Morning. Several of our door-frame customers still make jambs on a saw, a router and a drill press, and they lose time and squareness at every re-clamping. I want us to build them a five-axis gantry machining centre that takes a raw jamb, saws both ends square or mitred, cuts the hinge and lock recesses, drills the dowel holes and hands it over finished. One operator feeds it from the front, with up to 150 kg of blanks waiting. Finished jambs leave on the left. Chips and offcuts go out on the right, into bins with an 800 mm rim. It needs a console. Plan on 15 machines a year.

Jambs are timber or MDF, 0.9 to 2.4 m long, 80 to 250 mm wide, 25 to 60 mm thick, up to 40 kg. Aim for one every two minutes, with recesses within 0.2 mm. Loading height is 1.1 m at most. Customers keep their own tools: 250 mm saws with a 30 mm bore and router bits with 16 mm shanks, none over 5 kg. The halls are dusty and give us 10 by 5.5 m of floor, 3.5 m of headroom and a floor good for 5.5 t. There is 400 V three-phase with 27 kW for the machine, and air at 6 bar. We need an emergency stop at the loading place and one at the console. The control cabinet, the guard fence and services such as extraction are separate jobs with their own feeds.

Build cost has to stay under €130,000. We're an ordinary machine builder: fabrication, fitting, paint, and machining up to about a metre. Foundries, moulders, extruders, gear cutters, heat treaters and the motion and pneumatics dealers are all within a day's drive.

## Design

**What moves and what stands still**

One clamping means the tool must reach both ends, the faces and the edges of a 2.4 m jamb. I need a long X, a Y that also fetches the jamb from the loading side, a Z, and two rotary axes at the head.

The first choice is whether the portal or the jamb travels in Y. By my mass budget the beam, the columns and all that hangs on them come to about 2,380 kg; a table with its clamps and a jamb is about 440 kg. At 3 m/s² that is 7.1 kN against 1.3 kN. The portal stands and the table moves 1,500 mm.

The beam is 5,200 long, 450 high and 280 deep, welded from S355 plate: 20 mm at the face, 15 top and bottom, 10 at the back. The carriage, ram and head weigh about 580 kg. With I about 5.8 × 10⁸ mm⁴ and 4 m between column centres, mid-span sag is 0.06 mm. The load hangs in front of the beam, so it also twists it. A rolled I-beam of the same height has at most around a hundredth of this box's torsional stiffness, so the closed section stays. Columns and base are S235 plate and tube.

**Straight ways on crooked weldments**

At 15 a year I don't want a pattern for a 5 m casting, so frames are sawn, laser-cut, bent and welded. They then need straight guideways, and our mill stops at a metre. Sending every beam, base and table out to a long planer works against the cost aim. Instead, the rails and racks of X, Y, Z and the benches lie on 3 mm beds of steel-filled epoxy, cast against a ground master with a reference shoulder. The carriage, ram and table are squared on 2 mm cast pads over their blocks. The column heads have 25 mm holes for the M20 bolts, to take up spacing error; once the beam is aligned, dowels are potted in its feet.

**Linear drives**

For X, a 40 mm ball screw with 4 m free would whirl at about 400 rpm, or 16 m/min at 40 lead. I use a rack. A 10 Nm servo through 10:1 on a 63.7 mm pinion gives 3.1 kN before losses, about 2.9 kN after, and 60 m/min at 3,000 rpm.

Y is short enough for a 40 x 40 screw. The same servo through a 2:1 belt gives 2.8 kN after losses and 60 m/min. The longest free length is 1.91 m, which whirls at about 1,800 rpm against 1,500 at full speed. That margin is thin: the usual 80% is 1,440 rpm, so the control must hold Y to 57 m/min. Spiral covers keep chips off the screw.

Z has an 8 Nm servo, a 1:1 belt and a 32 x 10 screw: 4.5 kN and 30 m/min. Ram and head weigh about 210 kg, so two 50 mm air cylinders carry them at 2,060 N / 3,927 mm² = 5.2 bar. If the air fails, the motor's brake has 3.3 Nm to hold; if the belt breaks, the air still holds, provided its regulator is set for the tools fitted.

That pressure settles the swivel arm's material. Its main plates weigh about 24 kg in 6061 and would weigh about 69 kg in steel. The balance would then need 6.4 bar, and we have 6. The arm is aluminium plate, laser-cut or sawn, then routed or milled.

**Four tools without a changer**

A single spindle with a magazine costs money and changeover time. Two double-ended 7.5 kW spindles on a central box hold four tools at once: a router bit, a disc cutter, the saw, and a belt-driven offset drill for hinge holes. The rotary axes bring each one to the work. The left ends have left-hand nuts because they turn the other way. The box is milled from billet; each spindle is located by one round and one diamond pin.

C turns ±200° and A ±185°. Both use a 3 Nm servo and 100:1 in total, about 240 Nm after losses. A 200 N side load at the router's tip, at most 509 mm from C, asks for 102 Nm; about A it is 349 mm and 70 Nm. A 5 kg tool adds at most 17 Nm on A.

The saw must not run at 18,000 rpm, since its rim would reach 236 m/s. I hold the lower spindle to 6,000 rpm, or 79 m/s; the cabinet's drive must enforce that as a safety function. At 4 Nm that leaves 2.5 kW for sawing, so thick hardwood will need a slow feed.

Dowel holes come from a separate air-fed drill on the carriage, with a screw-set depth stop. It reaches up to 290 mm from the datum edge.

**Holding the jamb**

Four benches run along the table on a shared rack, each with its own servo, so clamps can be moved out of a cut. A rodless cylinder pushes the jamb to the datum and a 50 mm cylinder pulls the top clamp down. Air is cheaper here than more servo axes. The clamp gives up to 1.06 kN. If a 250 mm jamb touches only at its front edge, the lever is 297 mm and the post's guide sees 314 Nm against its 570 Nm rating. The jaws are aluminium faced with NBR.

**In, out and down**

Four belt arms carry blanks at 1,000 mm, above the benches' 960 mm work face. Two screw jacks then lower the deck's rear by 45 mm and lay the blank down. Air pads hold the next one back. The deck weighs about 270 kg; with 150 kg of blanks bunched at the rear, the jacks see about 3.2 kN of their rated 5 kN. Their cross shaft turns at 1,380 rpm. Unsupported it would whirl at about 190 rpm, so two intermediate bearings raise that to about 1,650. The arms are set by hand and locked with a lever, which saves four drives.

Finished jambs are walked left by the benches onto a side conveyor. It slides in 720 mm, to 227 mm from the first support bar, and draws back so the saw has room. The waste belt runs under the table with 129 mm between its side walls and the Y beams, then climbs at 20°. Conveyor sides are sawn aluminium section; drums are welded steel tube.

**Leads, assembly and service**

Leads and hoses run from a box on the right column through chains to the carriage, ram, table, benches and loader arms. A conduit loops from the ram to the arm, and a sleeve through A's 40 mm bore takes the spindle leads and cooling water. Motors, reducers, guides, screws, bearings and cylinders are bought.

Columns and base go up first, then the beam, beds and rails, carriage, ram, arm and head. The waste conveyor slides through the base and the side conveyor is set up before the table goes on; loader and console come last. Belts tighten in slots, except the offset drill's, whose centres are fixed; the screws' thrust bearings are sealed, and doors in the columns reach the beam bolts.

**Check against the brief**

- Jamb sizes: met. The clamps close to 15 mm and the pushers work from 25 to 485 mm. A 0.9 m jamb lies on two benches, a 2.4 m one on four.
- Square or mitred ends: the saw reaches 90 mm past its flange, and 60 mm at 45° needs 85; the head's clearance at that tilt has to be drawn.
- Jamb 40 kg, waiting stock 150 kg, tools 5 kg: the drives and jacks carry them by the workings above; the loader's arms under full stock are to be tested, and the spindle's maker must confirm its bearings and collets for 5 kg.
- Customers' saws and router bits: met, with a 30 mm arbor and 16 mm collets. A 300 mm saw won't pass the carriage's feet, which clear this one by 6 mm.
- Loading height: met, 1,000 of 1,100 mm.
- Bins: met; at its head drum the waste belt, with its side walls, hangs no lower than 866 mm, above the 800 mm rim.
- Floor: met, 8.7 by 4.9 m of the 10 by 5.5, or 5.14 m deep with the leads on the floor behind.
- Headroom: met, 3.17 of 3.5 m with the ram up.
- Mass: met by estimate; 4.95 t, or 5.14 t with the blanks and a jamb, against 5.5 t. The pieces' weights must be confirmed before release.
- Power: met by working. While the router cuts, the benches, loader belts and lift stand still; with every other motor but the idling lower spindle at its rating, the shafts take 20 kW, about 23.6 of the 27 kW at 85% efficiency.
- Emergency stops: met, one on the loader's fence and one on the console.
- Ways out: jambs leave on the left and the waste belt runs to the right; how much of the chips it catches is to be tested.
- Air: open; the balance needs 5.2 bar, up to 5.7 with four 5 kg tools, and the clamps' force is worked at 6. The pressure losses have to be worked out.
- Dust: to be tested.
- 0.2 mm and two minutes a jamb: to be tested, after an error budget and a cycle plan.
- €130,000: not costed; parts and hours must be priced first. The cast beds, the fixed tools, the air clamps and the hand-set loader arms serve it.

The saw trims ends but can't part a jamb in the middle, because the offset drill hangs 16 mm below its rim. The conduit has little slack at the end of C's travel, so its length must be tested. The machine must not run until the guard fence and its interlocked gate stand round it.

design.py (build123d, millimetres) builds the pieces and their assembly, and ends with product, the parts list, where each made piece names the folder of its shop programs. Part 1 of 7:

FILE: design.py
"""Five-axis fixed-portal machining centre for door jambs, with belt loader, two conveyors and console.

x runs along the beam from its middle, y backward from the beam's face, z up from the floor.
The plates of a weldment share the weldment's origin, so that mating holes come from one list of screws.
"""
import functools
import math
from typing import NamedTuple

from build123d import *


# ---- Materials and finishes
STEEL, S355, C45, SHEET, ZINC_SHEET = "mild steel S235", "structural steel S355", "steel C45", "steel DC01", "galvanised steel DX51D"
ALU, PROFILE = "aluminium 6061-T6", "aluminium 6063-T6"
GREY, BLACK, ZINC, ANODISED, BLUED = "#d5d6d3 paint", "#1d1d1f paint", "zinc steel", "aluminium", "blackened steel"
GROUND, BLUE, NYLON, RESIN_GREY = "steel", "#2a3fa0 paint", "#1b1b1d plastic", "#74777a plastic"

# ---- Metric screws: pitch, clearance hole, counterbore, head diameter, key
PITCH = {3: 0.5, 4: 0.7, 5: 0.8, 6: 1, 8: 1.25, 10: 1.5, 12: 1.75, 16: 2, 20: 2.5, 24: 3}
CLEARANCE = {3: 3.4, 4: 4.5, 5: 5.5, 6: 6.6, 8: 9, 10: 11, 12: 13.5, 16: 17.5, 20: 22}
COUNTERBORE = {4: 8.5, 5: 9.5, 6: 11, 8: 14, 10: 18}
HEAD = {3: 5.5, 4: 7, 5: 8.5, 6: 10, 8: 13, 10: 16, 12: 18, 16: 24, 20: 30}
KEY = {3: 2.5, 4: 3, 5: 4, 6: 5, 8: 6, 10: 8, 12: 10, 16: 14, 20: 17}
CAP, BUTTON, SUNK, SET = "ISO4762", "ISO7380", "ISO10642", "ISO4026"
SHAFT_KEY = {14: (5, 2), 16: (5, 2), 19: (6, 2.5), 24: (8, 3), 32: (10, 3)}  # DIN 6885: width, height above the shaft
WASHER = {10: (10.5, 20, 2), 20: (21, 37, 3)}  # ISO 7089: bore, outside, thickness
PIN, PIN_LENGTH = 8, 20  # ISO 2338, half in each piece
DIAMOND_SHANK, DIAMOND_HEAD, DIAMOND = 8.02, 7.95, (5, 2.8)  # the pin beside a round one or a spigot: its p6 shank, its head, and the half diagonals of its flats
KEY_PLAY = 0.3
SEAT_PRESS, JOURNAL_PRESS = 0.016, 0.01  # a bearing ring that turns is pressed: N7, fine-bored in aluminium; m5 on a ground shaft
TUBE_CORNER = 1.5  # outer radius of hollow sections, in walls
WAYS = {"+X": (1, 0, 0), "-X": (-1, 0, 0), "+Y": (0, 1, 0), "-Y": (0, -1, 0), "+Z": (0, 0, 1), "-Z": (0, 0, -1)}
HERE = (Location(),)
CUT = Mode.SUBTRACT


def point(axis, level, at):
    """The point at a level along an axis; at is (y, z) for X, (x, z) for Y and (x, y) for Z."""
    u, v = at
    return {"X": (level, u, v), "Y": (u, level, v), "Z": (u, v, level)}[axis]


def grid(us, vs):
    return [(u, v) for u in us for v in vs]


def pair(half, middle=0):
    return (middle - half, middle + half)


def row(pitch, count, middle=0):
    return [middle + (k - (count - 1) / 2) * pitch for k in range(count)]


def ring(diameter, count, start=0, centre=(0, 0)):
    turns = [math.radians(start + 360 * k / count) for k in range(count)]
    return [(centre[0] + diameter / 2 * math.cos(t), centre[1] + diameter / 2 * math.sin(t)) for t in turns]


def facing(origin, z, x=None):
    """A place whose z axis points the named way."""
    return Location(Plane(origin, x_dir=WAYS[x or ("+Y" if z[1] == "X" else "+X")], z_dir=WAYS[z]))


def within(outer, inner):
    return [a * b for a in outer for b in inner]


class Screws(NamedTuple):
    """Like screws that point one way, bear on the face at the level "seat" and pass through "grip" before their thread."""
    d: int
    length: float
    way: str
    seat: float
    at: list
    grip: float
    kind: str = CAP

    def seats(self, places=HERE):
        back = {"+": "-", "-": "+"}[self.way[0]] + self.way[1]
        return within(places, [facing(point(self.way[1], self.seat, p), back) for p in self.at])

    @property
    def name(self):
        return {CAP: "Cap screw", BUTTON: "Button screw", SUNK: "Countersunk screw", SET: "Set screw"}[self.kind] + f" M{self.d}x{self.length}"


def key_screw(shaft, z, length=10):
    """A set screw whose tip bears on the key of a shaft."""
    return Screws(6, length, "-X", shaft / 2 + SHAFT_KEY[shaft][1] + length, [(0, z)], 0, SET)


# The weldments are too long for the mill. Once they are stress-relieved, rails and racks get beds of steel-filled epoxy, cast with a reference
# shoulder against one ground master for each axis; carriage, ram and table are squared on pads of it over their blocks
BED, BED_SHOULDER, BLOCK_PAD = 3, 6, 2
RESIN = "steel-filled epoxy casting resin, poured in place"


def bedded(screws, length):
    """A rail's or rack's screws, long enough to pass through its bed."""
    return screws._replace(length=length, grip=screws.grip + BED)


class Guide(NamedTuple):
    """A profile rail and its blocks: the rail lies along x on z = 0."""
    width: float
    height: float
    rail_screw: Screws
    pitch: float
    block: tuple  # length, width, height over the rail's foot
    holes: tuple  # along, across
    thread: int
    thread_depth: float  # the block's holes are blind
    kg_a_metre: float

    def screws(self, count):
        return self.rail_screw._replace(at=grid(row(self.pitch, count), [0]))

    def block_screws(self, plate, length):
        return Screws(self.thread, length, "-Z", self.block[2] + plate, grid(pair(self.holes[0] / 2), pair(self.holes[1] / 2)), plate)


class Servo(NamedTuple):
    """A servo's flange lies on z = 0 and its shaft points to +z."""
    square: float
    spigot: float
    bolt_circle: float
    flange: float
    shaft: float
    shaft_length: float
    thread: int

    def screws(self, length):
        return Screws(self.thread, length, "+Z", -self.flange, ring(self.bolt_circle, 4, 45), self.flange)


RAIL_35 = Guide(34, 29, Screws(8, 30, "-Z", 17, [], 17), 80, (112, 70, 55), (50, 50), 8, 12, 6.3)  # HGR35 with HGH35CA
RAIL_30 = Guide(28, 26, Screws(8, 25, "-Z", 14, [], 14), 80, (97, 60, 45), (40, 40), 8, 10, 4.5)  # HGR30 with HGH30CA
RAIL_20 = Guide(20, 17.5, Screws(5, 16, "-Z", 9, [], 9), 120, (77, 44, 30), (36, 32), 5, 6, 2.2)  # HGR20 with HGH20CA; every second hole is used, the capped ones are left out
RAIL_20_LONG = RAIL_20._replace(block=(92, 44, 30), holes=(50, 32))  # with HGH20HA, where a single block bears a moment
RAIL_25_LONG = Guide(23, 22, Screws(6, 25, "-Z", 13, [], 13), 120, (105, 48, 40), (50, 35), 6, 8, 3.2)  # HGR25 with HGH25HA: 570 Nm static
SERVO_130 = Servo(130, 110, 145, 14, 24, 58, 8)
SERVO_80 = Servo(80, 70, 90, 10, 19, 40, 6)
BUFFER_HEIGHT = 20
BUFFER_STUD = Screws(8, 9, "-Z", 0, [(0, 0)], 0)
EARTH_STUD = BUFFER_STUD._replace(length=8)
FOOT_HEIGHT = 20  # floor to the underside of a levelled plate
LEG_FOOT_HEIGHT = 50  # floor to the end of a levelled leg

# ---- Portal
BEAM_HALF, BEAM_Z = 2600, (1550, 2000)
BEAM_FACE, BEAM_TOP, BEAM_BOTTOM, BEAM_BACK, BEAM_INSIDE = 20, 15, 15, 10, 250  # walls
BEAM_Y = (BEAM_FACE, BEAM_FACE + BEAM_INSIDE)
BEAM_DEPTH = BEAM_Y[1] + BEAM_BACK
BEAM_RUN = pair(BEAM_HALF - 8)
BEAM_ROOM = (BEAM_Z[0] + BEAM_BOTTOM, BEAM_Z[1] - BEAM_TOP)
DIAPHRAGMS = [Pos(x, 0, 0) for x in row(560, 9)]
COLUMN_X, COLUMN_HALF, COLUMN_DEPTH, COLUMN_SIDE, COLUMN_SKIN = 2000, 230, 450, 15, 8
COLUMNS = [Pos(x, 0, 0) for x in pair(COLUMN_X)]
COLUMN_INSIDE = pair(COLUMN_HALF - COLUMN_SIDE)
FOOT_TOP, COLUMN_TOP = FOOT_HEIGHT + 20, BEAM_Z[0] - 20
COLUMN_FRONT = [(0, COLUMN_TOP), (0, 720), (-290, 350), (-290, FOOT_TOP)]
COLUMN_BACK = [(820, FOOT_TOP), (820, 160), (COLUMN_DEPTH, 450), (COLUMN_DEPTH, COLUMN_TOP)]
COLUMN_JACKS = grid(pair(185), (-328, 860))
COLUMN_WINDOW = (1170, 1470)  # reaches the beam's bolts
FLARE = (170, 125)
COLUMN_BOLTS = Screws(20, 65, "+Z", COLUMN_TOP - WASHER[20][2], grid(row(80, 4), (75, 205)), WASHER[20][2] + 20 + BEAM_BOTTOM)
COLUMN_HOLE = 25  # takes up the error in the spacing of the columns
DOWEL, DOWEL_POCKET, BEAM_FOOT, COLUMN_DOWELS = 16, 26, 20, grid(pair(170), [340])  # behind the beam
DOOR_SCREWS = Screws(6, 10, "-Y", COLUMN_DEPTH + 2, grid(pair(180), pair(130, sum(COLUMN_WINDOW) / 2)), 2, BUTTON)
X_RAIL_HOLES, X_RAIL_Y, X_RAIL_Z = 64, 45, 1575
X_RAIL_TOP, X_RAIL_FACE = Pos(0, X_RAIL_Y, BEAM_Z[1] + BED), facing((0, -BED, X_RAIL_Z), "-Y", "-X")
X_RAIL_SCREWS = bedded(RAIL_35.screws(X_RAIL_HOLES), 30)
X_PINION = (480, 190)  # on the carriage
X_PINION_D = 30 * 2 / math.cos(math.radians(19.53))
RACK_X, RACK_LENGTH, RACK_SIZE = 480, 4160, 24
RACK_PLACE = [Pos(RACK_X, X_PINION[1] - X_PINION_D / 2, BEAM_Z[1] + BED)]
RACK_SCREWS = Screws(6, 30, "-Z", 17, grid(row(250, 17), [-13]), 17 + BED)
X_TRAVEL, X_POSE, X_STRIKER, X_BUFFER_Z = 2000, 90, 480, 1950
X_BUFFER_LENGTH = 80
X_STOP = X_TRAVEL + X_STRIKER + X_BUFFER_LENGTH
TRAY_Y, TRAY_Z, TRAY_LENGTH = (BEAM_DEPTH, 460), 2023, 2300
TRAYS = [Pos(TRAY_LENGTH / 2 + 50, 0, 0)]
TRAY_SCREWS = Screws(6, 10, "-Y", BEAM_DEPTH + 3, grid(row(540, 5), [1955]), 3, BUTTON)
CONNECTOR_BOX_SCREWS = Screws(6, 16, "-Y", COLUMN_DEPTH + 4, grid(pair(170), (700, 1000)), 4)
BOX_GLAND, BOX_Z = 20, (670, 1030)
UPPER_GLANDS, LOWER_GLANDS = grid(row(24, 12), [COLUMN_DEPTH + 90]), [(x, COLUMN_DEPTH + 45 + 40 * (k % 3)) for k, x in enumerate(row(11, 26))]
COLUMN_EARTH = facing((135, COLUMN_DEPTH, 1125), "+Y")

# ---- Base
TIE_Y, TIE_Z, BASE_TUBE, BASE_WALL = 225, (40, 200), 160, 12
TIE_HALF = COLUMN_X - COLUMN_HALF
TIE_SCREWS = Screws(12, 35, "+X", TIE_HALF - 20, grid(pair(115, TIE_Y), (80, 170)), 20)
HALF_TURN = [Location(), Pos(0, TIE_Y, 0) * Rot(0, 0, 180) * Pos(0, -TIE_Y, 0)]
Y_BEAM_X, Y_BEAM_Z, Y_BEAM_Y, Y_SEAT = 710, (350, 510), (-2085, 450), 15
Y_BEAMS = [Pos(x, 0, 0) for x in pair(Y_BEAM_X)]
Y_RAIL_Z, Y_RAIL_HOLES = Y_BEAM_Z[1] + Y_SEAT + BED, 31
Y_RAIL = facing((0, -800, Y_RAIL_Z), "+Z", "+Y")
Y_RAIL_SCREWS = bedded(RAIL_30.screws(Y_RAIL_HOLES), 30)
BASE_FRONT = (Y_BEAM_Y[0] - 15, Y_BEAM_Y[0])
THRUST_BEAM_Z, THRUST_RIB_X = (270, 430), 55  # behind the Y screw's fixed bearing
BASE_LEG_Y = -1330
BASE_FEET = [Pos(x, y, 0) * Rot(0, 0, 180 * (x < 0)) for x in pair(Y_BEAM_X) for y in (BASE_LEG_Y, sum(BASE_FRONT) / 2)]
BASE_JACK = (150, 0)
Y_SCREW_Z, Y_TRAVEL, TABLE_Y, SADDLE_HALF = 515, (-200, 1300), -1550, 275
Y_BUFFER, Y_BUFFER_SIZE, Y_OVERRUN = (Y_BEAM_X + 62, 585), 50, 10  # overrun: from the software limit to the buffer
Y_BUFFER_STUD = Screws(10, 14, "-Z", 0, [(0, 0)], 0)
Y_STOP_X, Y_STOP = Y_BEAM_X + (BASE_TUBE + Y_BUFFER_SIZE) / 2, TABLE_Y + SADDLE_HALF + Y_TRAVEL[1] + Y_OVERRUN + Y_BUFFER_SIZE
Y_FRONT_BUFFERS = [facing((x, BASE_FRONT[1], Y_BUFFER[1]), "+Y") for x in pair(Y_BUFFER[0])]

# ---- Ball screw drives, the same for Y and Z: the screw's axis is z, the plate that carries it ends at z = 0
DRIVE_CENTRES, MOTOR_STANDOFF, MOTOR_PLATE, MOTOR_WINDOW = 230, 25, 15, 140
CARTRIDGE_SCREWS = Screws(8, 45, "-Z", 30, ring(90, 4, 45), 30)
CARTRIDGE_SPIGOT, BEARING_SEAT, SHIM, BELT_TAKE_UP = 70, -8, 0.5, 3
CARTRIDGE_FOOT, SCREW_SHOULDER, SEAL_D = -14, 32, 42
MOTOR_PLATE_SCREWS = Screws(8, 55, "-Z", MOTOR_STANDOFF + MOTOR_PLATE, grid(pair(82, DRIVE_CENTRES), pair(82)), MOTOR_STANDOFF + MOTOR_PLATE)
DRIVE_MOTOR = Pos(DRIVE_CENTRES, 0, MOTOR_STANDOFF)
Z_BELT_SET = Pos(2, 0, 0)  # the Z motor's plate stands further out in its slots
DRIVE_MOTOR_SCREWS = SERVO_130.screws(25)
PULLEY_Z, PULLEY_SEAT, BELT_WIDTH = 44, 19, 20
PULLEY_24, PULLEY_32, PULLEY_48 = [round(8 * teeth / math.pi - 1.4, 1) for teeth in (24, 32, 48)]  # HTD 8M, over the teeth
SCREW_PULLEY_SCREW, MOTOR_PULLEY_SCREW = key_screw(PULLEY_SEAT, BELT_WIDTH + 9.5), key_screw(24, BELT_WIDTH + 9.5)
BELT_COVER_TOP, BELT_COVER_POSTS = 92, grid([95], pair(70))
BELT_COVER_SCREWS = Screws(6, 10, "-Z", BELT_COVER_TOP + 2, BELT_COVER_POSTS, 2, BUTTON)
BELT_POST_SCREWS = Screws(6, 30, "+Z", -15, BELT_COVER_POSTS, 15)
END_BLOCK_AXIS = 50
END_BLOCK_SCREWS = Screws(8, 45, "+X", END_BLOCK_AXIS - 25, grid(pair(46), [0]), 25)
Y_DRIVE = facing((0, BASE_FRONT[0], Y_SCREW_Z), "-Y", "-X")
Y_END = facing((0, TIE_Y, Y_SCREW_Z), "-Y", "-Z")

# ---- Carriage: its origin lies under its middle, in the beam's face
CARRIAGE = Pos(X_POSE, 0, 0)
CARRIAGE_HALF, CARRIAGE_Z, CHEEK = 310, (1345, 2590), 10
X_GUIDE_HEIGHT = BED + RAIL_35.block[2] + BLOCK_PAD
CARRIAGE_Y = (-X_GUIDE_HEIGHT - 15, -X_GUIDE_HEIGHT)
SHELF_Z = (BEAM_Z[1] + X_GUIDE_HEIGHT, BEAM_Z[1] + X_GUIDE_HEIGHT + 20)
X_BLOCKS = [Pos(x, 0, 0) for x in pair(235)]
X_BLOCKS_TOP, X_BLOCKS_FACE = within([X_RAIL_TOP], X_BLOCKS), within([X_RAIL_FACE], X_BLOCKS)
X_TOP_SCREWS, X_FACE_SCREWS = RAIL_35.block_screws(20 + BLOCK_PAD, 30), RAIL_35.block_screws(15 + BLOCK_PAD, 25)
GEARBOX = Pos(*X_PINION, SHELF_Z[0])  # sunk through the shelf, on a plate under it, so that its bearings stand close to the rack
GEARBOX_HEIGHT, GEARBOX_PILOT, GEARBOX_SHAFT, GEARBOX_COLLAR = 165, 90, 32, -10
GEARBOX_SCREWS = Screws(8, 25, "-Z", 14, ring(150, 4, 45), 14)
GEARBOX_PLATE_SCREWS = Screws(10, 35, "-Z", 20 + WASHER[10][2], grid(pair(88), pair(45)), 20 + WASHER[10][2])
X_MOTOR = GEARBOX * Pos(0, 0, GEARBOX_HEIGHT) * Rot(0, 0, 225) * Rot(180, 0, 0)
X_PINION_END, X_END_WASHER = -55, 8  # from the gearbox's flange
X_PINION_SCREW = Screws(10, 40, "+Z", X_PINION_END, [(0, 0)], X_END_WASHER + 1, SUNK)  # draws the pinion against the collar
X_CHAIN_RADIUS, X_CHAIN_HEIGHT, X_CHAIN_Y = 145, 50, 375
X_CHAIN = Pos(1280, X_CHAIN_Y, TRAY_Z + 3.5 + X_CHAIN_HEIGHT / 2 + X_CHAIN_RADIUS)
X_CHAIN_UPPER = 980
X_CHAIN_SCREWS = Screws(6, 16, "+Z", X_CHAIN_RADIUS - X_CHAIN_HEIGHT / 2 - 5, grid([45 - X_CHAIN_UPPER], pair(35)), 5)
X_CHAIN_BRACKET_SCREWS = Screws(8, 16, "-X", CARRIAGE_HALF + CHEEK + 5, grid((170, 215), [2240]), 5)
Z_RAIL_X, Z_RAIL_Y, Z_RAIL_HOLES, Z_SCREW_Y, Z_TRAVEL = 150, CARRIAGE_Y[0] - 40 - BED, 16, CARRIAGE_Y[0] - END_BLOCK_AXIS, 750
Z_RAIL = facing((0, Z_RAIL_Y, 1955), "-Y", "+Z")
Z_RAILS = [Pos(x, 0, 0) for x in pair(Z_RAIL_X)]
Z_RAIL_SCREWS = bedded(RAIL_30.screws(Z_RAIL_HOLES), 30)
Z_DRIVE = facing((0, Z_SCREW_Y, CARRIAGE_Z[1] + 15), "+Z", "+Y")
Z_END = facing((0, Z_SCREW_Y, 1350), "+Z", "+Y")
BALANCERS = grid(pair(242), [-202])
RAM_Y, RAM_Z = Z_RAIL_Y - RAIL_30.block[2] - BLOCK_PAD, (CARRIAGE_Z[0] + BUFFER_HEIGHT + Z_TRAVEL, CARRIAGE_Z[1] - BUFFER_HEIGHT)
Z_TOP_BUFFERS = [facing((x, RAM_Y - 8, CARRIAGE_Z[1]), "-Z") for x in pair(90)]
Z_FOOT_BUFFER = (188, RAM_Y - 8)

# ---- Drill unit, on the carriage's right
DRILL_X, DRILL_STROKE, DRILL_Z, DRILL_TIP = 490, 360, 1500, -165
CHEEK_FRONT = -150  # the drill's bracket stands flush with it
DRILL_SLIDE = Pos(DRILL_X, CHEEK_FRONT, DRILL_Z)
DRILL_SLIDE_SCREWS = Screws(8, 70, "+Y", -56, grid(pair(18), (40, 520)), 56)
DRILL_MOTOR = DRILL_SLIDE * Pos(55, -140, -20)  # reaches 290 from the datum
DRILL_MOTOR_SCREWS = Screws(6, 30, "+Z", -20, ring(62, 4, 45), 20)
DRILL_GUARD_SCREWS = Screws(6, 10, "+Y", CHEEK_FRONT - 2, grid([DRILL_X - 108], (1510, 1620)), 2, BUTTON)
DRILL_VALVE = (230, 2250)  # behind the carriage's plate
DRILL_VALVE_SCREWS = Screws(5, 12, "-Y", CARRIAGE_Y[1] + 5, grid([DRILL_VALVE[0]], pair(60, DRILL_VALVE[1])), 5)
CHUCK_SCREW = Screws(6, 10, "-X", 15, [(0, -52)], 0, SET)
DEPTH_ROD, DEPTH_ROD_TOP, DEPTH_LUG, DEPTH_NUT = (-25, -76), 505, (90, 115), 10.8  # the depth stop, on the slide
DEPTH_LUG_SCREWS = Screws(6, 45, "+Y", -91, grid(pair(23, DEPTH_ROD[0]), [sum(DEPTH_LUG) / 2]), 35)
DRILL_FEED, LEAST_FEED = 336, 280  # as set: 21 deep in a jamb of 40; the least gives 5 in one of 80, the whole stroke drills through

# ---- Ram: same origin as the carriage
RAM_PLATE, RAM_HALF, RAM_BODY, RAM_SIDE, RAM_FLOOR = 15, 205, 115, 10, 2360
RAM_FACE = RAM_Y - RAM_PLATE
C_Y, NOSE_Y, NOSE_CORNER = -760, -885, (55, -800)
Z_BLOCKS = within(within(Z_RAILS, [Z_RAIL]), [Pos(z - Z_RAIL.position.Z, 0, 0) for z in (2190, 2500)])
Z_BLOCK_SCREWS = RAIL_30.block_screws(RAM_PLATE + BLOCK_PAD, 25)
Z_NUT = facing((0, Z_SCREW_Y, 2300), "+Z", "+Y")
Z_NUT_SCREWS = Screws(8, 25, "-Z", 12, [p for start in (60, 120) for p in ring(65, 2, start)], 12)
Z_HOUSING_SCREWS = Screws(10, 35, "+X", RAM_FACE - Z_SCREW_Y, grid(pair(48), (-15, -45)), RAM_PLATE)
EAR_Z = (2250, 2265)
BALANCER_PLACES = [Pos(*p, EAR_Z[1]) for p in BALANCERS]
BALANCER_STROKE, BALANCER_EXTENSION = 800, 110
BALANCER_LENGTH, BALANCER_BOSS, BALANCER_REACH = 106 + BALANCER_STROKE, 40, 37 + BALANCER_EXTENSION + BALANCER_STROKE  # ISO 15552, bore 50: L8, B and WH
BALANCER_SCREWS = Screws(8, 30, "+Z", -15, grid(pair(23.25), pair(23.25)), 15)  # ISO 15552, bore 50
C_SEAT = (-610, RAM_FLOOR + 25)  # back edge and top of the plate that carries the reducer
HOOD_SCREWS = Screws(5, 12, "-Z", RAM_Z[1] + 3, grid(pair(RAM_BODY - RAM_SIDE / 2), (-260, -500, -760)), 3, BUTTON)
HOOD_GLAND, RAM_CABLE_Y = (-690, 2940), -390  # the conduit leaves high up, so that its loop stays above the tools
RAM_LANES = row(14, 7)  # the air tube, two coolant hoses and four leads, side by side in the Z chain
RAM_CABLES = [(lane, RAM_CABLE_Y + 0.9 * lane) for lane in RAM_LANES]
ENTRY_SCREWS = Screws(5, 25, "+Z", RAM_FLOOR - 17, grid(pair(78), pair(35, RAM_CABLE_Y)), 17)
HOOD_HALF, HOOD_Y, HOOD_TOP = 75, (-862, -640), 3022
REGULATOR_SCREWS = Screws(5, 16, "-X", RAM_BODY + 6, grid(pair(35, -330), [2470]), 6)
Z_CHAIN_RADIUS, Z_CHAIN_HEIGHT, Z_CHAIN_UPPER, Z_CHAIN_LOWER = 95, 45, 270, Z_TRAVEL / 2 + 15
Z_CHAIN = Location(Plane((-400, -190, 2612), x_dir=(0, 0, 1), z_dir=(0, -1, 0)))
Z_BRACKET_Y = Z_CHAIN.position.Y - Z_CHAIN_RADIUS - Z_CHAIN_HEIGHT / 2
Z_CHAIN_SCREWS = Screws(6, 16, "-Z", Z_CHAIN_RADIUS + Z_CHAIN_HEIGHT / 2 + 6, grid([45 - Z_CHAIN_UPPER], pair(30)), 6)

# ---- Swivel arm: its origin lies on the floor under the C axis
ARM = CARRIAGE * Pos(0, C_Y, 0)
C_CASE_SCREWS = Screws(8, 55, "+Z", RAM_FLOOR - 36, ring(196, 8, 22.5), 36)
C_OUTPUT_Z, C_TOP = RAM_FLOOR - 62, RAM_FLOOR + 110
C_MOTOR = Pos(0, 0, C_TOP) * Rot(180, 0, 0) * Rot(0, 0, 180)
ARM_HALF, ARM_Y, ARM_Z, ARM_FRONT, ARM_SIDE = 95, (-135, 245), (1690, 2265), 30, 10
ARM_INSIDE, ARM_ROOF, ARM_FACE = ARM_HALF - ARM_SIDE, ARM_Z[1] - 30, ARM_Y[0] + ARM_FRONT
C_HUB_SCREWS = Screws(10, 80, "+Z", ARM_ROOF, ring(100, 6), C_OUTPUT_Z - ARM_ROOF)
ARM_ROOF_SCREWS = Screws(10, 50, "+Y", ARM_Y[0], grid(row(55, 3), [ARM_ROOF + 15]), ARM_FRONT, SUNK)
ARM_EDGE_SCREWS = Screws(5, 40, "+Y", ARM_Y[0], grid(pair(ARM_HALF - ARM_SIDE / 2), (1920, 2050, 2180)), ARM_FRONT, SUNK)
A_Z, A_MOTOR_Z, A_BRACKET_Y = 1800, 2001, (-20, -5)
ARM_SIDE_AT = [*grid((-60, 80, 210), [ARM_ROOF + 15]), *grid([sum(A_BRACKET_Y) / 2], pair(35, A_MOTOR_Z))]
ARM_RIGHT_SCREWS, ARM_LEFT_SCREWS = [Screws(6, 25, way, x, ARM_SIDE_AT, ARM_SIDE) for way, x in (("-X", ARM_HALF), ("+X", -ARM_HALF))]
ARM_COVER_SCREWS = Screws(5, 12, "-Y", ARM_Y[1] + 2, grid(pair(ARM_HALF - ARM_SIDE / 2), (1760, 1980, 2200)), 2, BUTTON)
ARM_GLAND = (0, 2190)  # abreast of the C axis, so that the conduit winds equally far each way
C_PINS = [Pos(0, 50, z) for z in (ARM_Z[1], C_OUTPUT_Z)]
A_AXIS = facing((0, ARM_Y[0], A_Z), "-Y")  # the reducer: its flange bears on z = 0
A_CASE_SCREWS = Screws(6, 45, "-Z", 25, ring(166, 8, 22.5), 25)
A_OUTPUT, A_HOLLOW = 40, 40
A_MOTOR = facing((0, A_BRACKET_Y[1], A_MOTOR_Z), "-Y")
A_BELT_Y, A_BELT_WIDTH = -56, 15
PULLEY_30, PULLEY_60 = [round(5 * teeth / math.pi - 1.1, 1) for teeth in (30, 60)]  # HTD 5M, over the teeth
A_PULLEY_SCREW = key_screw(19, A_BELT_WIDTH + 9.5)
SMALL_SERVO_SCREWS = SERVO_80.screws(20)

# ---- Head: its origin lies on the A axis, between the spindles
HEAD_REACH = 370
HEAD_FRAME = ARM * Pos(0, -HEAD_REACH, A_Z)
BOX_HALF, BOX_WALL, BOX_Y, BOX_BACK = (117, 110), 18, pair(58), 140
NECK_END = HEAD_REACH + ARM_Y[0] - A_OUTPUT
NECK_SCREWS = Screws(8, 90, "+Y", BOX_BACK - BOX_WALL, ring(100, 6), NECK_END - BOX_BACK + BOX_WALL)
NECK = facing((0, BOX_BACK, 0), "+Y")
NECK_PINS = [NECK * Pos(0, 50, z) for z in (0, NECK_END - BOX_BACK)]
BOX_PINS = [facing((x, BOX_Y[1], 0), "+Y") for x in pair(BOX_HALF[0] - BOX_WALL / 2)]
SLEEVE_D, SLEEVE_WALL, SLEEVE_Z = 35, 1.5, (-5, 201)  # along the neck
BOX_SCREWS = Screws(6, 30, "-Y", BOX_Y[1] + 15, grid(pair(BOX_HALF[0] - 14), pair(BOX_HALF[1] - 14)), 15)
LID_SCREWS = Screws(5, 16, "+Y", BOX_Y[0] - 6, [p for p in grid(row(BOX_HALF[0] - 9, 3), row(BOX_HALF[1] - 9, 3)) if p != (0, 0)], 6, SUNK)
SPINDLE_HALF, SPINDLE_BODY, SPINDLE_NOSE, COLLET_END = 60, 105, 175, 215
SPINDLE_Z = BOX_HALF[1] + SPINDLE_HALF
SPINDLES = [facing((0, 0, SPINDLE_Z), "+X", "-Z"), facing((0, 0, -SPINDLE_Z), "+X", "+Z")]  # axis z, foot toward +x
SPINDLE_SCREWS = Screws(8, 30, "-X", SPINDLE_HALF + BOX_WALL, grid(pair(35), pair(60)), BOX_WALL)
SPINDLE_PINS = [facing((SPINDLE_HALF, 0, z), "+X") for z in pair(60)]
SPINDLE_SOCKET, SPINDLE_NIPPLES, SPINDLE_PORT = 25, pair(32), 30  # on its foot, through the box's wall
BOX_SIDE_HOLES = grid((-20, 35), (-60, 15, 70))
BOTH_ENDS = [Location(), Rot(180, 0, 0)]
TOOL_RIGHT, TOOL_LEFT = [end * Pos(0, 0, COLLET_END) for end in BOTH_ENDS]
SAW_D, SAW_TEETH, SAW_SEAT = 250, 60, 22
SAW_SCREW = Screws(10, 25, "-Z", SAW_SEAT + 14, [(0, 0)], 11)
NOSE_SCREWS = Screws(6, 25, "-Z", SPINDLE_NOSE - 25 - COLLET_END + 14, ring(92, 4, 45), 14)
TOOL_SHANK, AGGREGATE_JOURNAL = 16, 10 + JOURNAL_PRESS
AGGREGATE_OFFSET, AGGREGATE_Z = -111, (14, 44)  # from the collet
AGGREGATE_FLOOR, AGGREGATE_NOSE, AGGREGATE_SHANK = AGGREGATE_Z[0] + 11, AGGREGATE_Z[1] + 34, 8
PULLEY_20 = round(3 * 20 / math.pi - 0.8, 1)  # GT3 3M, over the teeth
AGGREGATE_LOCK = Screws(5, 6, "-X", 9, [(0, AGGREGATE_NOSE - 10)], 0, SET)  # on the flat of the drill's shank
ROUTER_TIP = 90  # 44 past the saw's screw
AGGREGATE_SCREWS = Screws(5, 50, "-Z", AGGREGATE_Z[1] + 5, ring(66, 4, 45), 35)
AGGREGATE_LID_SCREWS = Screws(4, 16, "-Z", AGGREGATE_Z[1] + 6, [*grid([-52], pair(26)), *grid([-88], pair(22)), *grid([AGGREGATE_OFFSET - 20], pair(16))], 6)

# ---- Conveyors: the origin lies on the tail drum's axis, x runs along the belt
DRUM_D, DRUM_WALL, DRUM_SHAFT, CONVEYOR_BELT = 90, 4, 20, 3
DRUM_HUB, DRUM_DISC, HUB_ROOM = 35, 12, 44
SIDE_GAP, SIDE_WIDTH, SIDE_HEIGHT, END_PLATE, DRUM_ROOM = 5, 40, 80, 8, 60
SIDE_OUT = SIDE_GAP + SIDE_WIDTH  # from the belt's edge
WASTE_HALF, WASTE_LEVEL, WASTE_RISE, WASTE_ANGLE = 350, 3890, 2300, 20
WASTE = Pos(-1900, -760, 150)
WASTE_BEND = Pos(WASTE_LEVEL, 0, 0)
WASTE_SLOPE = WASTE_BEND * Rot(0, -WASTE_ANGLE, 0)
WASTE_HEAD = WASTE_SLOPE * Pos(WASTE_RISE, 0, 0) * Rot(0, 0, 180)
WHEEL_D = 80
WHEEL_AT = (WASTE_SLOPE * Rot(0, WASTE_ANGLE / 2, 0) * Pos(0, 0, (DRUM_D / 2 + CONVEYOR_BELT + WHEEL_D / 2) / math.cos(math.radians(WASTE_ANGLE / 2)))).position
OUT_HALF, OUT_LENGTH = 300, 1880
WORK_Z = 960
OUTFEED = Pos(-4355, -800, WORK_Z - DRUM_D / 2 - CONVEYOR_BELT)
OUT_HEAD = Pos(OUT_LENGTH, 0, 0) * Rot(0, 0, 180)
END_SCREWS = Screws(6, 20, "-Z", END_PLATE, grid((100, 170), [0]), END_PLATE)  # in the end plate's frame: z points outward
DRUM_TAKE_UP, END_PLATE_TIP, TENSION_BLOCK = 12, 195, 12
TENSION_BLOCK_SCREWS = Screws(6, 25, "-Z", TENSION_BLOCK, grid((238, 262), [0]), TENSION_BLOCK)
TENSION_SCREW = Screws(6, 45, "-X", END_PLATE_TIP + 45, [(19, TENSION_BLOCK / 2)], DRUM_TAKE_UP + 1, SET)  # threaded all along; pushes the end plate out along its slots
END_EARTH = Pos(135, 26, END_PLATE)
FLANGE_UNIT_SCREWS = Screws(8, 16, "-Z", END_PLATE + 8, grid(pair(35.5), [0]), 8)
FLANGE_UNIT_LOCK = Screws(5, 6, "-Y", 16, [(0, END_PLATE + 20)], 0, SET)
GEARMOTOR_Z = END_PLATE + MOTOR_STANDOFF
GEARMOTOR_SCREWS = Screws(8, 110, "-Z", GEARMOTOR_Z + 77, grid([36], pair(36)), 77 + MOTOR_STANDOFF)
DRUM_BOLT = Screws(6, 20, "-X", 16, [(0, GEARMOTOR_Z + 90)], 6)
BED_Z = (SIDE_HEIGHT / 2, SIDE_HEIGHT / 2 + 4)
CROSS_SCREWS = Screws(6, 55, "-Z", 0, [(0, 0)], SIDE_WIDTH, SUNK)
BED_SCREWS = Screws(4, 12, "-Z", BED_Z[1], grid([0], pair(220)), 4, SUNK)
BED_LENGTH, BED_BARS = 1700, row(750, 3)
WASTE_BEDS = [*[Pos(x, 0, 0) for x in pair(BED_LENGTH / 2 + 10, WASTE_LEVEL / 2)], WASTE_SLOPE * Pos(WASTE_RISE / 2, 0, 0)]
OUT_BED = Pos(OUT_LENGTH / 2, 0, 0)
CHUTE_X = [x - WASTE.position.X for x in pair(1090)]
CHUTE_SCREWS = Screws(6, 16, "-Z", 3, grid(pair(250), [0]), 3, BUTTON)
TAIL_CHUTE_SCREWS = Screws(8, 35, "-Z", GEARMOTOR_Z + 3, GEARMOTOR_SCREWS.at, MOTOR_STANDOFF + 3)
LEVEL_SKIDS, SLOPE_SKIDS, SKID_D, SKID_BRACKET = (1450, 2450), (330, 1050, 1980), 30, 6  # they carry the edges of the belt's return run
SKID_BRACKET_SCREWS = Screws(6, 16, "-Z", SKID_BRACKET, grid(pair(14), [0]), SKID_BRACKET)
SKID_SCREW = Screws(8, 30, "-Z", SKID_BRACKET, [(0, -DRUM_D / 2 - CONVEYOR_BELT - SKID_D / 2)], SKID_BRACKET)
TRESTLE_X, TRESTLE_LEG = (2500, 3630), 80
TRESTLE_RUN = [(x - WASTE.position.X - WASTE_LEVEL) / math.cos(math.radians(WASTE_ANGLE)) for x in TRESTLE_X]
TRESTLE_SCREWS = Screws(6, 100, "-Z", TRESTLE_LEG, grid(pair(20), [0]), TRESTLE_LEG)
STAND_X, LEG, LEG_WALL = (655, 1305), 60, 3
LEG_BOTTOM = LEG_FOOT_HEIGHT + 15
STAND_Y, STAND_RAILS = OUT_HALF + SIDE_GAP + SIDE_WIDTH / 2, (220, 560)
# The side conveyor slides on its stand: it comes to within 280 of the first bench for a finished jamb, and draws back for the saw
SHUTTLE_STROKE, SHUTTLE_RAIL_HOLES = 720, 10
SHUTTLE_RAILS, SHUTTLE_BLOCKS = [[facing((x, y, -SIDE_HEIGHT / 2), "-Z") for x in xs for y in pair(STAND_Y)] for xs in ([690], (900, 1220))]
SHUTTLE_RAIL_SCREWS, SHUTTLE_BLOCK_SCREWS = RAIL_20.screws(SHUTTLE_RAIL_HOLES), RAIL_20.block_screws(15, 20)
STAND_TOP = (-SIDE_HEIGHT / 2 - RAIL_20.block[2] - 15, -SIDE_HEIGHT / 2 - RAIL_20.block[2])
SHUTTLE_CYLINDER = facing((STAND_X[1] + 10, STAND_Y - 75, -127), "+X", "-Z")  # its ports point down
SHUTTLE_BODY, SHUTTLE_BOSS, SHUTTLE_ROD = 94 + SHUTTLE_STROKE, 30, 26  # ISO 15552, bore 32: L8, B and WH
SHUTTLE_CYLINDER_SCREWS = Screws(6, 20, "-Z", 10, grid(pair(16.25), pair(16.25)), 10)
SHUTTLE_BRACKET_SCREWS = Screws(6, 16, "+Z", -SIDE_HEIGHT / 2 - 8, grid((1410, 1440), [STAND_Y]), 8)
AIR_VALVE_SCREWS = Screws(5, 12, "-Z", 5, grid([0], pair(60)), 5)
SHUTTLE_VALVE = facing((0, LEG / 2, 700), "+Y")  # on the stand's post
STAND_POST = Pos(STAND_X[1], STAND_Y + LEG, 0)
GUIDE_SCREWS = Screws(5, 12, "-Z", SIDE_HEIGHT / 2 + 4, grid(row(520, 4, OUT_LENGTH / 2), [OUT_HALF + SIDE_GAP + 24]), 4)
CELL_ARM_Z = 1050
CELL_SCREWS = Screws(4, 25, "-Z", 20, grid(pair(13), [0]), 20)
OUT_CELL = facing((1750, OUT_HALF + SIDE_OUT + 18, CELL_ARM_Z + 20 - OUTFEED.position.Z), "-Y")


def flanks(half, place=Location()):
    """The outer faces of a conveyor's near and far side, with z outward and x along the belt."""
    return [place * facing((0, -half - SIDE_OUT, 0), "-Y"), place * facing((0, half + SIDE_OUT, 0), "+Y")]


# ---- Table: its origin lies on the floor under its middle
TABLE = Pos(0, TABLE_Y, 0)
SADDLE_Z = pair(10, Y_RAIL_Z + RAIL_30.block[2] + BLOCK_PAD + 10)
TABLE_HALF, TABLE_BEAM_Y, TABLE_Z, TABLE_WALL = 1550, 225, (SADDLE_Z[1], SADDLE_Z[1] + 120), 6
Y_BLOCK_PLACES = [facing((0, y, Y_RAIL_Z), "+Z", "+Y") for y in pair(130)]
Y_BLOCK_SCREWS = RAIL_30.block_screws(20 + BLOCK_PAD, 30)
Y_NUT = facing((0, -30, Y_SCREW_Z), "-Y", "-Z")
Y_NUT_SCREWS = Z_NUT_SCREWS._replace(at=[p for start in (60, 120) for p in ring(85, 2, start)])
Y_NUT_LENGTH = 95
SCREW_COVERS = [(BASE_FRONT[0] - CARTRIDGE_FOOT, TABLE_Y + Y_NUT.position.Y - Y_NUT_SCREWS.seat), (TIE_Y - 10, TABLE_Y + Y_NUT.position.Y + Y_NUT_LENGTH)]  # y at the base and at the nut
Y_HOUSING_SCREWS = Screws(10, 35, "+X", Y_SCREW_Z - SADDLE_Z[1], Z_HOUSING_SCREWS.at, 20)
BENCH_RAIL_Y, BENCH_RAIL_Z, BENCH_RAIL_HOLES = 235, TABLE_Z[1] + 10 + BED, 26
BENCH_RAILS = [Pos(0, y, BENCH_RAIL_Z) for y in pair(BENCH_RAIL_Y)]
BENCH_RAIL_SCREWS = bedded(RAIL_20.screws(BENCH_RAIL_HOLES), 20)
BENCH_PINION, BENCH_PINION_D = (-45, -160), 45  # module 1.5, 30 teeth
BENCH_RACK_LENGTH, BENCH_RACK_SIZE, BENCH_RACK_SEAT = 3060, 17, 15
BENCH_RACK = Pos(0, BENCH_PINION[1] - BENCH_PINION_D / 2, TABLE_Z[1] + BENCH_RACK_SEAT + BED)
BENCH_RACK_SCREWS = Screws(5, 20, "-Z", 10, grid(row(250, 13), [-9]), 10 + BED)
BENCH_BUFFER_Z = BENCH_RAIL_Z + RAIL_20.block[2] + 8
END_COVER_SCREWS = Screws(6, 10, "+X", -TABLE_HALF - 12, grid(pair(90), [BENCH_BUFFER_Z]), 2, BUTTON)
SMALL_CHAIN_RADIUS, SMALL_CHAIN_HEIGHT, CHAIN_LANES = 52, 25, (45, 115)  # lanes: from the face that carries the tray
SMALL_CHAIN_HALF = SMALL_CHAIN_RADIUS + SMALL_CHAIN_HEIGHT / 2
SMALL_TRAY_LENGTH = 1540
SMALL_TRAY_SCREWS = Screws(6, 10, "+Y", -3, grid(row(460, 4), [45]), 3, BUTTON)
TABLE_TRAYS = [Pos(x, -SADDLE_HALF, 625) for x in pair(SMALL_TRAY_LENGTH / 2 + 2)]
Y_CHAIN_RADIUS, Y_CHAIN_UPPER, Y_CHAIN_X = 150, 1400, 1650
Y_CHAIN = facing((Y_CHAIN_X, 1450, 500), "+Z", "+Y")
Y_CHAIN_SCREWS = Screws(6, 16, "+Z", Y_CHAIN_RADIUS - Z_CHAIN_HEIGHT / 2 - 6, grid([45 - Y_CHAIN_UPPER], pair(30)), 6)
Y_FEED_X = Y_CHAIN_X - 120
Y_TROUGH_X = (Y_FEED_X - 55, Y_CHAIN_X + 62)
Y_TROUGH_Z = Y_CHAIN.position.Z - Y_CHAIN_RADIUS - Z_CHAIN_HEIGHT / 2 - 4

# ---- Benches: same origin as the table, moved along x
BENCH_X = (-1450, -1050, -610, 500)
BENCH_RANGES = ((0, 600), (-200, 400), (-200, 400), (-450, 400))
BENCHES = [TABLE * Pos(x, 0, 0) for x in BENCH_X]
BENCH_HALF, BENCH_BACK, BENCH_Z = 80, 330, (BENCH_RAIL_Z + RAIL_20.block[2], BENCH_RAIL_Z + RAIL_20.block[2] + 15)
DATUM_Y, WEB_HALF, BAR_HALF = 250, 7.5, 30
BAR_Z = (WORK_Z - 40, WORK_Z)
BENCH_BLOCK_SCREWS = RAIL_20.block_screws(15, 20)
WEB_SCREWS = Screws(6, 30, "+Z", BENCH_Z[0], grid([0], (-100, 30, 150)), 15)
BAR_SCREWS = Screws(6, 55, "-Z", WORK_Z, grid([0], (-230, -20, 180)), 40, SUNK)
DATUM_SCREWS = Screws(6, 20, "-Y", DATUM_Y + 5, grid(pair(13), [sum(BAR_Z) / 2]), 5)
BACK_RIB_X, BACK_RIB_TOP = 42.5, 890  # two ribs carry the clamp's moment from the back into the plate
BACK_SCREWS = Screws(6, 30, "-Y", BENCH_BACK + 15, grid([0], (812, BACK_RIB_TOP - 15)), 15)
BACK_RIB_SCREWS = Screws(6, 30, "+Z", BENCH_Z[0], grid([0], (274, 319)), 15)
BACK_RIBS = [Pos(x, 0, 0) for x in pair(BACK_RIB_X)]
BENCH_MOTOR = Pos(*BENCH_PINION, BENCH_Z[1])
BENCH_MOTOR_SCREWS = Screws(5, 25, "+Z", -15, ring(52, 4, 45), 15)
BENCH_PILOT, BENCH_SHAFT, BENCH_COLLAR, BENCH_SHAFT_END, BENCH_PINION_END = 40, 16, -5, -35, -39  # size 60 gearbox, from its flange
BENCH_PINION_PLACE = BENCH_MOTOR * Rot(0, 0, 90)
BENCH_PINION_SCREW = Screws(5, 16, "+Z", BENCH_PINION_END - 2, [(0, 0)], BENCH_SHAFT_END - BENCH_PINION_END + 2)
CLAMP_STROKE, CLAMP_GAP = 160, 175  # shuts to 15, so that it still squeezes a jamb of 20
CLAMP_Z = (WORK_Z + CLAMP_GAP + 35, WORK_Z + CLAMP_GAP + 60)
CLAMP_CYLINDER = Pos(0, 297, BENCH_Z[1])
CLAMP_CYLINDER_SCREWS = Screws(8, 30, "+Z", -15, grid(pair(23.25), pair(23.25)), 15)  # ISO 21287, bore 50
POST_Y = pair(30, BENCH_BACK + 15 + RAIL_25_LONG.block[2] + 30)
POST_RAIL, POST_BLOCK = [facing((0, POST_Y[0], z), "-Y", "+Z") for z in (1020, 925)]
POST_RAIL_SCREWS, POST_BLOCK_SCREWS = RAIL_25_LONG.screws(3), RAIL_25_LONG.block_screws(15, 22)._replace(kind=SUNK)
POST_SCREWS = Screws(8, 50, "-Z", CLAMP_Z[1], grid(pair(12), pair(17, sum(POST_Y) / 2)), 25, SUNK)  # the joint stays shut to 400 Nm
CLAMP_ROD_SCREW = Screws(10, 40, "-Z", CLAMP_Z[1], [(0, CLAMP_CYLINDER.position.Y)], 25, SUNK)
JAW_Y = (-130, DATUM_Y - 20)
JAW_SCREWS = Screws(6, 40, "-Z", CLAMP_Z[1], grid([0], (-80, 180)), 25, SUNK)
FLAP_Y = 345
FLAP_SCREWS = Screws(5, 12, "-Z", CLAMP_Z[1] + 2, grid(pair(15), [FLAP_Y]), 2, BUTTON)
PUSHER_STROKE, PUSHER_Y, PUSHER_Z = 460, -275, 890
PUSHER_SCREWS = Screws(6, 25, "+X", -WEB_HALF, grid((-280, 225), [PUSHER_Z]), 2 * WEB_HALF)
DOG_X = pair(5, BAR_HALF + RAIL_20.block[2] + 5)
DOG_SCREWS = Screws(6, 20, "-X", DOG_X[1], grid(pair(25, PUSHER_Y), [PUSHER_Z]), 10)
PUSHER_RAIL, PUSHER_BLOCK = [facing((BAR_HALF, y, WORK_Z - 21), "+X") for y in (PUSHER_Y + PUSHER_STROKE / 2, PUSHER_Y)]  # takes the dog's moment off the cylinder
PUSHER_RAIL_SCREWS, PUSHER_BLOCK_SCREWS = RAIL_20.screws(5)._replace(length=20), RAIL_20.block_screws(10, 16)
BLADE_Z, BLADE_END = (WORK_Z + 2, WORK_Z + 14), -75  # reaches across the bar, to push short jambs square
BLADE_SCREWS = Screws(5, 25, "-X", DOG_X[1], grid(pair(30, PUSHER_Y), [sum(BLADE_Z) / 2]), 10)
VALVE_SCREWS = Screws(5, 16, "-Z", BENCH_Z[1] + 6, grid([-48], (55, 185)), 6)
BENCH_CHAIN_UPPER, BENCH_CHAIN_END = (110, 110, 110, 260), 30  # the upper run, and where it ends
BENCH_CHAINS = [Pos(BENCH_CHAIN_END - upper, -SADDLE_HALF - CHAIN_LANES[k % 2], BENCH_Z[0] - SMALL_CHAIN_HALF) * Rot(0, 0, 180) for k, upper in enumerate(BENCH_CHAIN_UPPER)]
BENCH_CHAIN_SCREWS = Screws(5, 25, "-Z", SMALL_CHAIN_HALF + 15, grid([20 - BENCH_CHAIN_UPPER[0]], pair(16)), 15)

# ---- Loader
LOADER_X, LOADER_FRONT, LOADER_POST_Y, LOADER_POST, POST_WALL = 1790, -3700, -2280, 80, 8
LOADER_LEGS = [Pos(x, LOADER_FRONT, 0) for x in pair(LOADER_X)]
LOADER_POSTS = [Pos(x, LOADER_POST_Y, 0) for x in pair(LOADER_X)]
FRONT_RAILS, PIVOT_Z, LOW_BEAM_Z = (205, 700), 925, 220
DECK_HALF, DECK_SIDE, DECK_BEAM_Y, DECK_BEAM_Z, DECK_WALL = 1748, 10, (-3450, -2700), (760, 860), 6
DECK_SIDES = [Pos(x, 0, 0) for x in pair(DECK_HALF + DECK_SIDE / 2)]
PIVOTS = [facing((side * (DECK_HALF + DECK_SIDE), LOADER_FRONT, PIVOT_Z), way) for side, way in ((-1, "-X"), (1, "+X"))]
PIVOT_D = 20
PIVOT_SCREW = Screws(10, 80, "-Z", 70, [(0, 0)], 70)
# The top tubes are welded to the front legs and bolted to the rear posts through flat links; the deck swings between them
TOP_TUBE_X, TOP_TUBE_Z, TOP_TUBE_END, SIDE_LINK = pair(25, LOADER_X + LOADER_POST / 2 - 25), (PIVOT_Z - 5, PIVOT_Z + 35), -2720, 10
POST_FLANKS = [facing((side * LOADER_POST / 2, 0, sum(TOP_TUBE_Z) / 2), way) for side, way in ((-1, "-X"), (1, "+X"))]
SIDE_LINK_SCREWS = Screws(8, 20, "-Z", SIDE_LINK, grid(pair(16), pair(20)), SIDE_LINK)
LOADER_TIE_SCREWS = Screws(8, 30, "-Y", BASE_FRONT[1], [(x + dx, LOW_BEAM_Z) for x in pair(Y_BEAM_X) for dx in pair(16)], 15)
JACK_Y, JACK_Z, WORM_Y, LIFT_BAR_Z, LIFT = -2385, 510, -31.5, 800, 45
JACKS = [Pos(x, JACK_Y, JACK_Z) for x in pair(LOADER_X)]
JACK_BACK = LOADER_POST_Y - LOADER_POST / 2 - JACK_Y
JACK_SCREWS = Screws(8, 20, "+Y", JACK_BACK - 12, grid(pair(24), pair(62)), 12)
SHAFT_BEARINGS = [facing((x, JACK_Y + WORM_Y, JACK_Z), "+X", "+Z") for x in pair(580)]  # keep the jack shaft under its whirling speed
WORM_LOCK = Screws(6, 10, "-Z", 20, [(62, WORM_Y)], 0, SET)
LIFT_BAR_LOCK = Screws(6, 10, "+Y", -25, [(0, LIFT_BAR_Z - JACK_Z)], 0, SET)
LIFT_EYE, LIFT_OVERRUN = 32, 3  # half the eye's height; from a switch to the spindle's stop collar
LIFT_SWITCHES = [facing((0, -LOADER_POST / 2, z), "-Y") for z in (LIFT_BAR_Z + LIFT_EYE, LIFT_BAR_Z - LIFT_EYE - LIFT)]  # on a post: the eye's edges pass them
LIFT_SWITCH_SCREWS = Screws(4, 12, "-Z", 5, grid(pair(19), [0]), 5)
HOLD_BACK_VALVE = facing((0, LOADER_POST / 2, 480), "+Y")  # on a post
DECK_RAILS = [Pos(0, y, DECK_BEAM_Z[1]) for y in DECK_BEAM_Y]
DECK_RAIL_HOLES = 29
DECK_RAIL_SCREWS = RAIL_20.screws(DECK_RAIL_HOLES)._replace(length=14)
DECK_TRAYS = [Pos(x, DECK_BEAM_Y[1] - 30, 756) for x in pair(SMALL_TRAY_LENGTH / 2 + 150)]
LOAD_Z, ARM_PULLEY_D, ARM_BELT, ARM_BELT_HALF = 1000, 84, 4, 15
ARM_AXIS_Z, ARM_ENDS = LOAD_Z - ARM_BELT - ARM_PULLEY_D / 2, (-3780, -1830)
BELT_ARM_X = (-1680, -1320, -830, 1100)
BELT_ARM_RANGES = ((0, 120), (-120, 200), (-170, 600), (-600, 100))
BELT_ARMS = [Pos(x, 0, 0) for x in BELT_ARM_X]
ARM_BLOCK_X = 22
ARM_BLOCKS = [Pos(ARM_BLOCK_X, 0, 0) * place for place in DECK_RAILS]

ARM_STOPS = Screws(6, 16, "-Z", DECK_BEAM_Z[1], [(x + ARM_BLOCK_X + end + side * (RAIL_20_LONG.block[0] + HEAD[6]) / 2, DECK_BEAM_Y[0] + 16) for x, ends in zip(BELT_ARM_X, BELT_ARM_RANGES) for end, side in zip(ends, (-1, 1))], 0)
BRACKET, BRACKET_BEND, BRACKET_END, BRACKET_Z = 8, 12, 90, DECK_BEAM_Z[1] + RAIL_20.block[2]
BRACKET_BLOCK_SCREWS = RAIL_20_LONG.block_screws(BRACKET, 14)
BRACKET_SCREWS = Screws(6, 20, "+X", -SIDE_WIDTH / 2 - BRACKET, [(y + dy, ARM_AXIS_Z) for y in DECK_BEAM_Y for dy in pair(25)], BRACKET)
LEVER_AT = (75, DECK_BEAM_Y[0] - 16)
CHEEK_PLATE, IDLER_TAKE_UP = 6, 10
ARM_FLANKS = [[facing((side * SIDE_WIDTH / 2, y, ARM_AXIS_Z), way, along) for side, way in ((-1, "-X"), (1, "+X"))] for y, along in zip(ARM_ENDS, ("+Y", "-Y"))]
CHEEK_SCREWS = Screws(6, 16, "-Z", CHEEK_PLATE, grid((85, 155), [0]), CHEEK_PLATE)
AXLE_SCREW = CHEEK_SCREWS._replace(at=[(0, 0)])
ARM_DRIVE, WORM_DROP = ARM_FLANKS[1][1], 30  # its y points down
ARM_DRIVE_SCREWS = Screws(6, 70, "-Z", CHEEK_PLATE + 64, grid(pair(32), pair(32)), 64)
IDLER, DRIVE_PULLEY = [facing((0, y, ARM_AXIS_Z), "+X", "+Z") for y in ARM_ENDS]
ARM_SHAFT = 14
DRIVE_PULLEY_SCREW = key_screw(ARM_SHAFT, 0)
HOLD_BACK, HOLD_BACK_STROKE = Pos(SIDE_WIDTH / 2 + 16, -2460, ARM_AXIS_Z), 20  # lifts the next blank off the belts while the first runs on
HOLD_BACK_SCREWS = Screws(6, 45, "-X", 16, grid(pair(40), [0]), 32)
LOADER_CHAIN_UPPER = (420, 420, 900, 420)
LOADER_CHAIN_END = 45  # where the upper run ends, from the arm
LOADER_CHAIN_Y = [DECK_BEAM_Y[1] - 30 - CHAIN_LANES[k % 2] for k in range(4)]
FENCE_X, FENCE_Y, FENCE_Z = (-DECK_HALF - DECK_SIDE, -DECK_HALF + 10), (-4000, -2680), (1015, 1095)
FENCE_POSTS = (-3600, -2800)
FENCE_SCREWS = Screws(8, 20, "+X", FENCE_X[0] - 8, grid(FENCE_POSTS, pair(20, sum(FENCE_Z) / 2)), 8)
STOP_BOX = Pos(sum(FENCE_X) / 2, -3900, FENCE_Z[1])
STOP_BOX_SCREWS = Screws(5, 16, "-Z", 5, grid([0], pair(45)), 5)
SIDE_CELL, SIDE_EARTH = [facing((-DECK_SIDE / 2, *at), "-X") for at in ((-2440, LOAD_Z + 10), (-2560, 800))]  # on a deck side
LOADER_CELL, DECK_EARTH = within(DECK_SIDES[:1], [SIDE_CELL, SIDE_EARTH])

# ---- Console: its origin lies on the floor, its front looks to -y
CONSOLE = Pos(-3100, -3225, 0) * Rot(0, 0, 78)
CONSOLE_HALF, CONSOLE_SHEET, CONSOLE_BASE, SHELF = 250, 3, (75, 83), 960
CONSOLE_TOE, CONSOLE_HEEL, CONSOLE_WAIST = -260, 300, -120
HEAD_Y, HEAD_Z = (-40, 130), (1190, 1690)
CONSOLE_INSIDE = pair(CONSOLE_HALF - CONSOLE_SHEET)
CASTORS = grid(pair(CONSOLE_HALF - 35), (CONSOLE_TOE + 35, CONSOLE_HEEL - 35))
CONSOLE_CABLE = (30 - CONSOLE_HALF, 40)
MONITOR_Z, PANEL_Z = 1535, 1275
MONITOR_SCREWS = Screws(4, 12, "-Y", HEAD_Y[0] + CONSOLE_SHEET, grid(pair(50), pair(50, MONITOR_Z)), CONSOLE_SHEET)  # VESA 100
PANEL_SCREWS = Screws(3, 6, "+Y", HEAD_Y[0] - 2, grid(pair(215), pair(45, PANEL_Z)), 2, BUTTON)
BUTTONS = [facing((x, HEAD_Y[0] - 2, PANEL_Z), "-Y") for x in (-160, *row(55, 5, 60))]
REAR_RAILS = (HEAD_Z[0] + 25, HEAD_Z[1] - 25)
REAR_DOOR_SCREWS = Screws(5, 12, "-Y", HEAD_Y[1] + 2, grid(pair(220), REAR_RAILS), 2, BUTTON)
FIXING_Z = 1356  # between the button panel and the monitor
COMPUTER_SCREWS, TERMINAL_SCREWS = [Screws(3, 8, "-Y", HEAD_Y[0] + CONSOLE_SHEET + 5, grid(pair(half, x), [FIXING_Z]), 5) for half, x in ((85, 140), (72, -120))]


# ---- Features

PIECES, THREADS = {}, []


def title(make):
    return make.__name__[5:].replace("_", " ").capitalize()


def made(material, finish):
    def listed(make):
        PIECES[title(make)] = {"folder": make.__name__[5:], "material": material, "finish": finish}
        return functools.cache(make)
    return listed


def bought(name, finish=None, grams=None, **more):
    def listed(make):
        entry = PIECES[title(make)] = {"bought": name, **{k: v for k, v in dict(finish=finish, grams=grams).items() if v}, **more}

        @functools.cache
        @functools.wraps(make)
        def with_threads():
            THREADS.clear()
            shape = make()
            if THREADS:
                entry["threads"] = list(THREADS)
            return shape
        return with_threads
    return listed


def block(x, y, z, mode=Mode.ADD):
    with Locations((sum(x) / 2, sum(y) / 2, sum(z) / 2)):
        Box(abs(x[1] - x[0]), abs(y[1] - y[0]), abs(z[1] - z[0]), mode=mode)


def rod(axis, d, span, at=((0, 0),), mode=Mode.ADD):
    with Locations(*[facing(point(axis, sum(span) / 2, p), "+" + axis) for p in at]):
        Cylinder(d / 2, abs(span[1] - span[0]), mode=mode)


def bore(axis, d, span, at=((0, 0),)):
    rod(axis, d, span, at, CUT)


def sketch_of(corners, plane):
    """A polygon of corners (u, v), or (u, v, radius) where it is rounded."""
    with BuildSketch(plane, mode=Mode.PRIVATE) as sketch:
        Polygon(*[c[:2] for c in corners], align=None)
        for radius in {c[2] for c in corners if len(c) > 2 and c[2]}:
            spots = [c[:2] for c in corners if len(c) > 2 and c[2] == radius]
            fillet([v for v in sketch.vertices() if any(math.dist((v.X, v.Y), s) < 1e-4 for s in spots)], radius)
    return sketch.sketch


def prism(axis, corners, span, mode=Mode.ADD):
    plane = {"X": Plane.YZ.offset(min(span)), "Y": Plane.XZ.offset(-min(span)), "Z": Plane.XY.offset(min(span))}[axis]
    extrude(sketch_of(corners, plane), abs(span[1] - span[0]), dir=WAYS["+" + axis], mode=mode)


def turned(corners, mode=Mode.ADD):
    """A profile of corners (radius, z), turned about z."""
    revolve(sketch_of(corners, Plane.XZ), Axis.Z, mode=mode)


def rectangle(u, v, radius=0):
    return [(u[0], v[0], radius), (u[1], v[0], radius), (u[1], v[1], radius), (u[0], v[1], radius)]


def octagon(half, corner):
    return [(sx * a, sy * b) for sx, sy in ((1, 1), (-1, 1), (-1, -1), (1, -1)) for a, b in ((half, half - corner), (half - corner, half))[::sx * sy]]


def mirrored(half):
    """An outline that is symmetric about u = 0, from its right half."""
    return [*half, *[(-c[0], *c[1:]) for c in reversed(half)]]


def tube(axis, u, v, wall, span):
    prism(axis, rectangle(u, v, TUBE_CORNER * wall), span)
    prism(axis, rectangle((u[0] + wall, u[1] - wall), (v[0] + wall, v[1] - wall), (TUBE_CORNER - 1) * wall), span, CUT)


def strip(path, thickness, radius):
    """The outline of a sheet that lies left of a path and is bent at its corners, to an inner radius."""
    runs = [(Vector(b) - Vector(a)).normalized() for a, b in zip(path, path[1:])]
    right, left = [], []
    for p, before, after in zip(path, [runs[0], *runs], [*runs, runs[-1]]):
        mitre = Vector(-before.Y - after.Y, before.X + after.X) * (thickness / (1 + before.dot(after)))
        turn = before.cross(after).Z
        radii = (0, 0) if abs(turn) < 1e-9 else (radius + thickness, radius) if turn > 0 else (radius, radius + thickness)
        right.append((*p, radii[0]))
        left.append((p[0] + mitre.X, p[1] + mitre.Y, radii[1]))
    return right + left[::-1]


def folded(axis, path, thickness, span, radius=None):
    prism(axis, strip(path, thickness, radius or thickness), span)


def sunk_rods(seats, d, top, bottom, mode=CUT):
    with Locations(*[s * Pos(0, 0, (top + bottom) / 2) for s in seats]):
        Cylinder(d / 2, top - bottom, mode=mode)


def clear(screws, places=HERE, sink=0):
    """Clearance holes, countersunk for flat heads, or counterbored by sink."""
    seats, hole = screws.seats(places), CLEARANCE[screws.d]
    sunk_rods(seats, hole, 0, -screws.grip)
    if sink:
        sunk_rods(seats, COUNTERBORE[screws.d], sink, 0)
    if screws.kind == SUNK:
        rim = 2.25 * screws.d
        with Locations(*[s * Pos(0, 0, (hole - rim) / 4) for s in seats]):
            Cone(hole / 2, rim / 2, (rim - hole) / 2, mode=CUT)
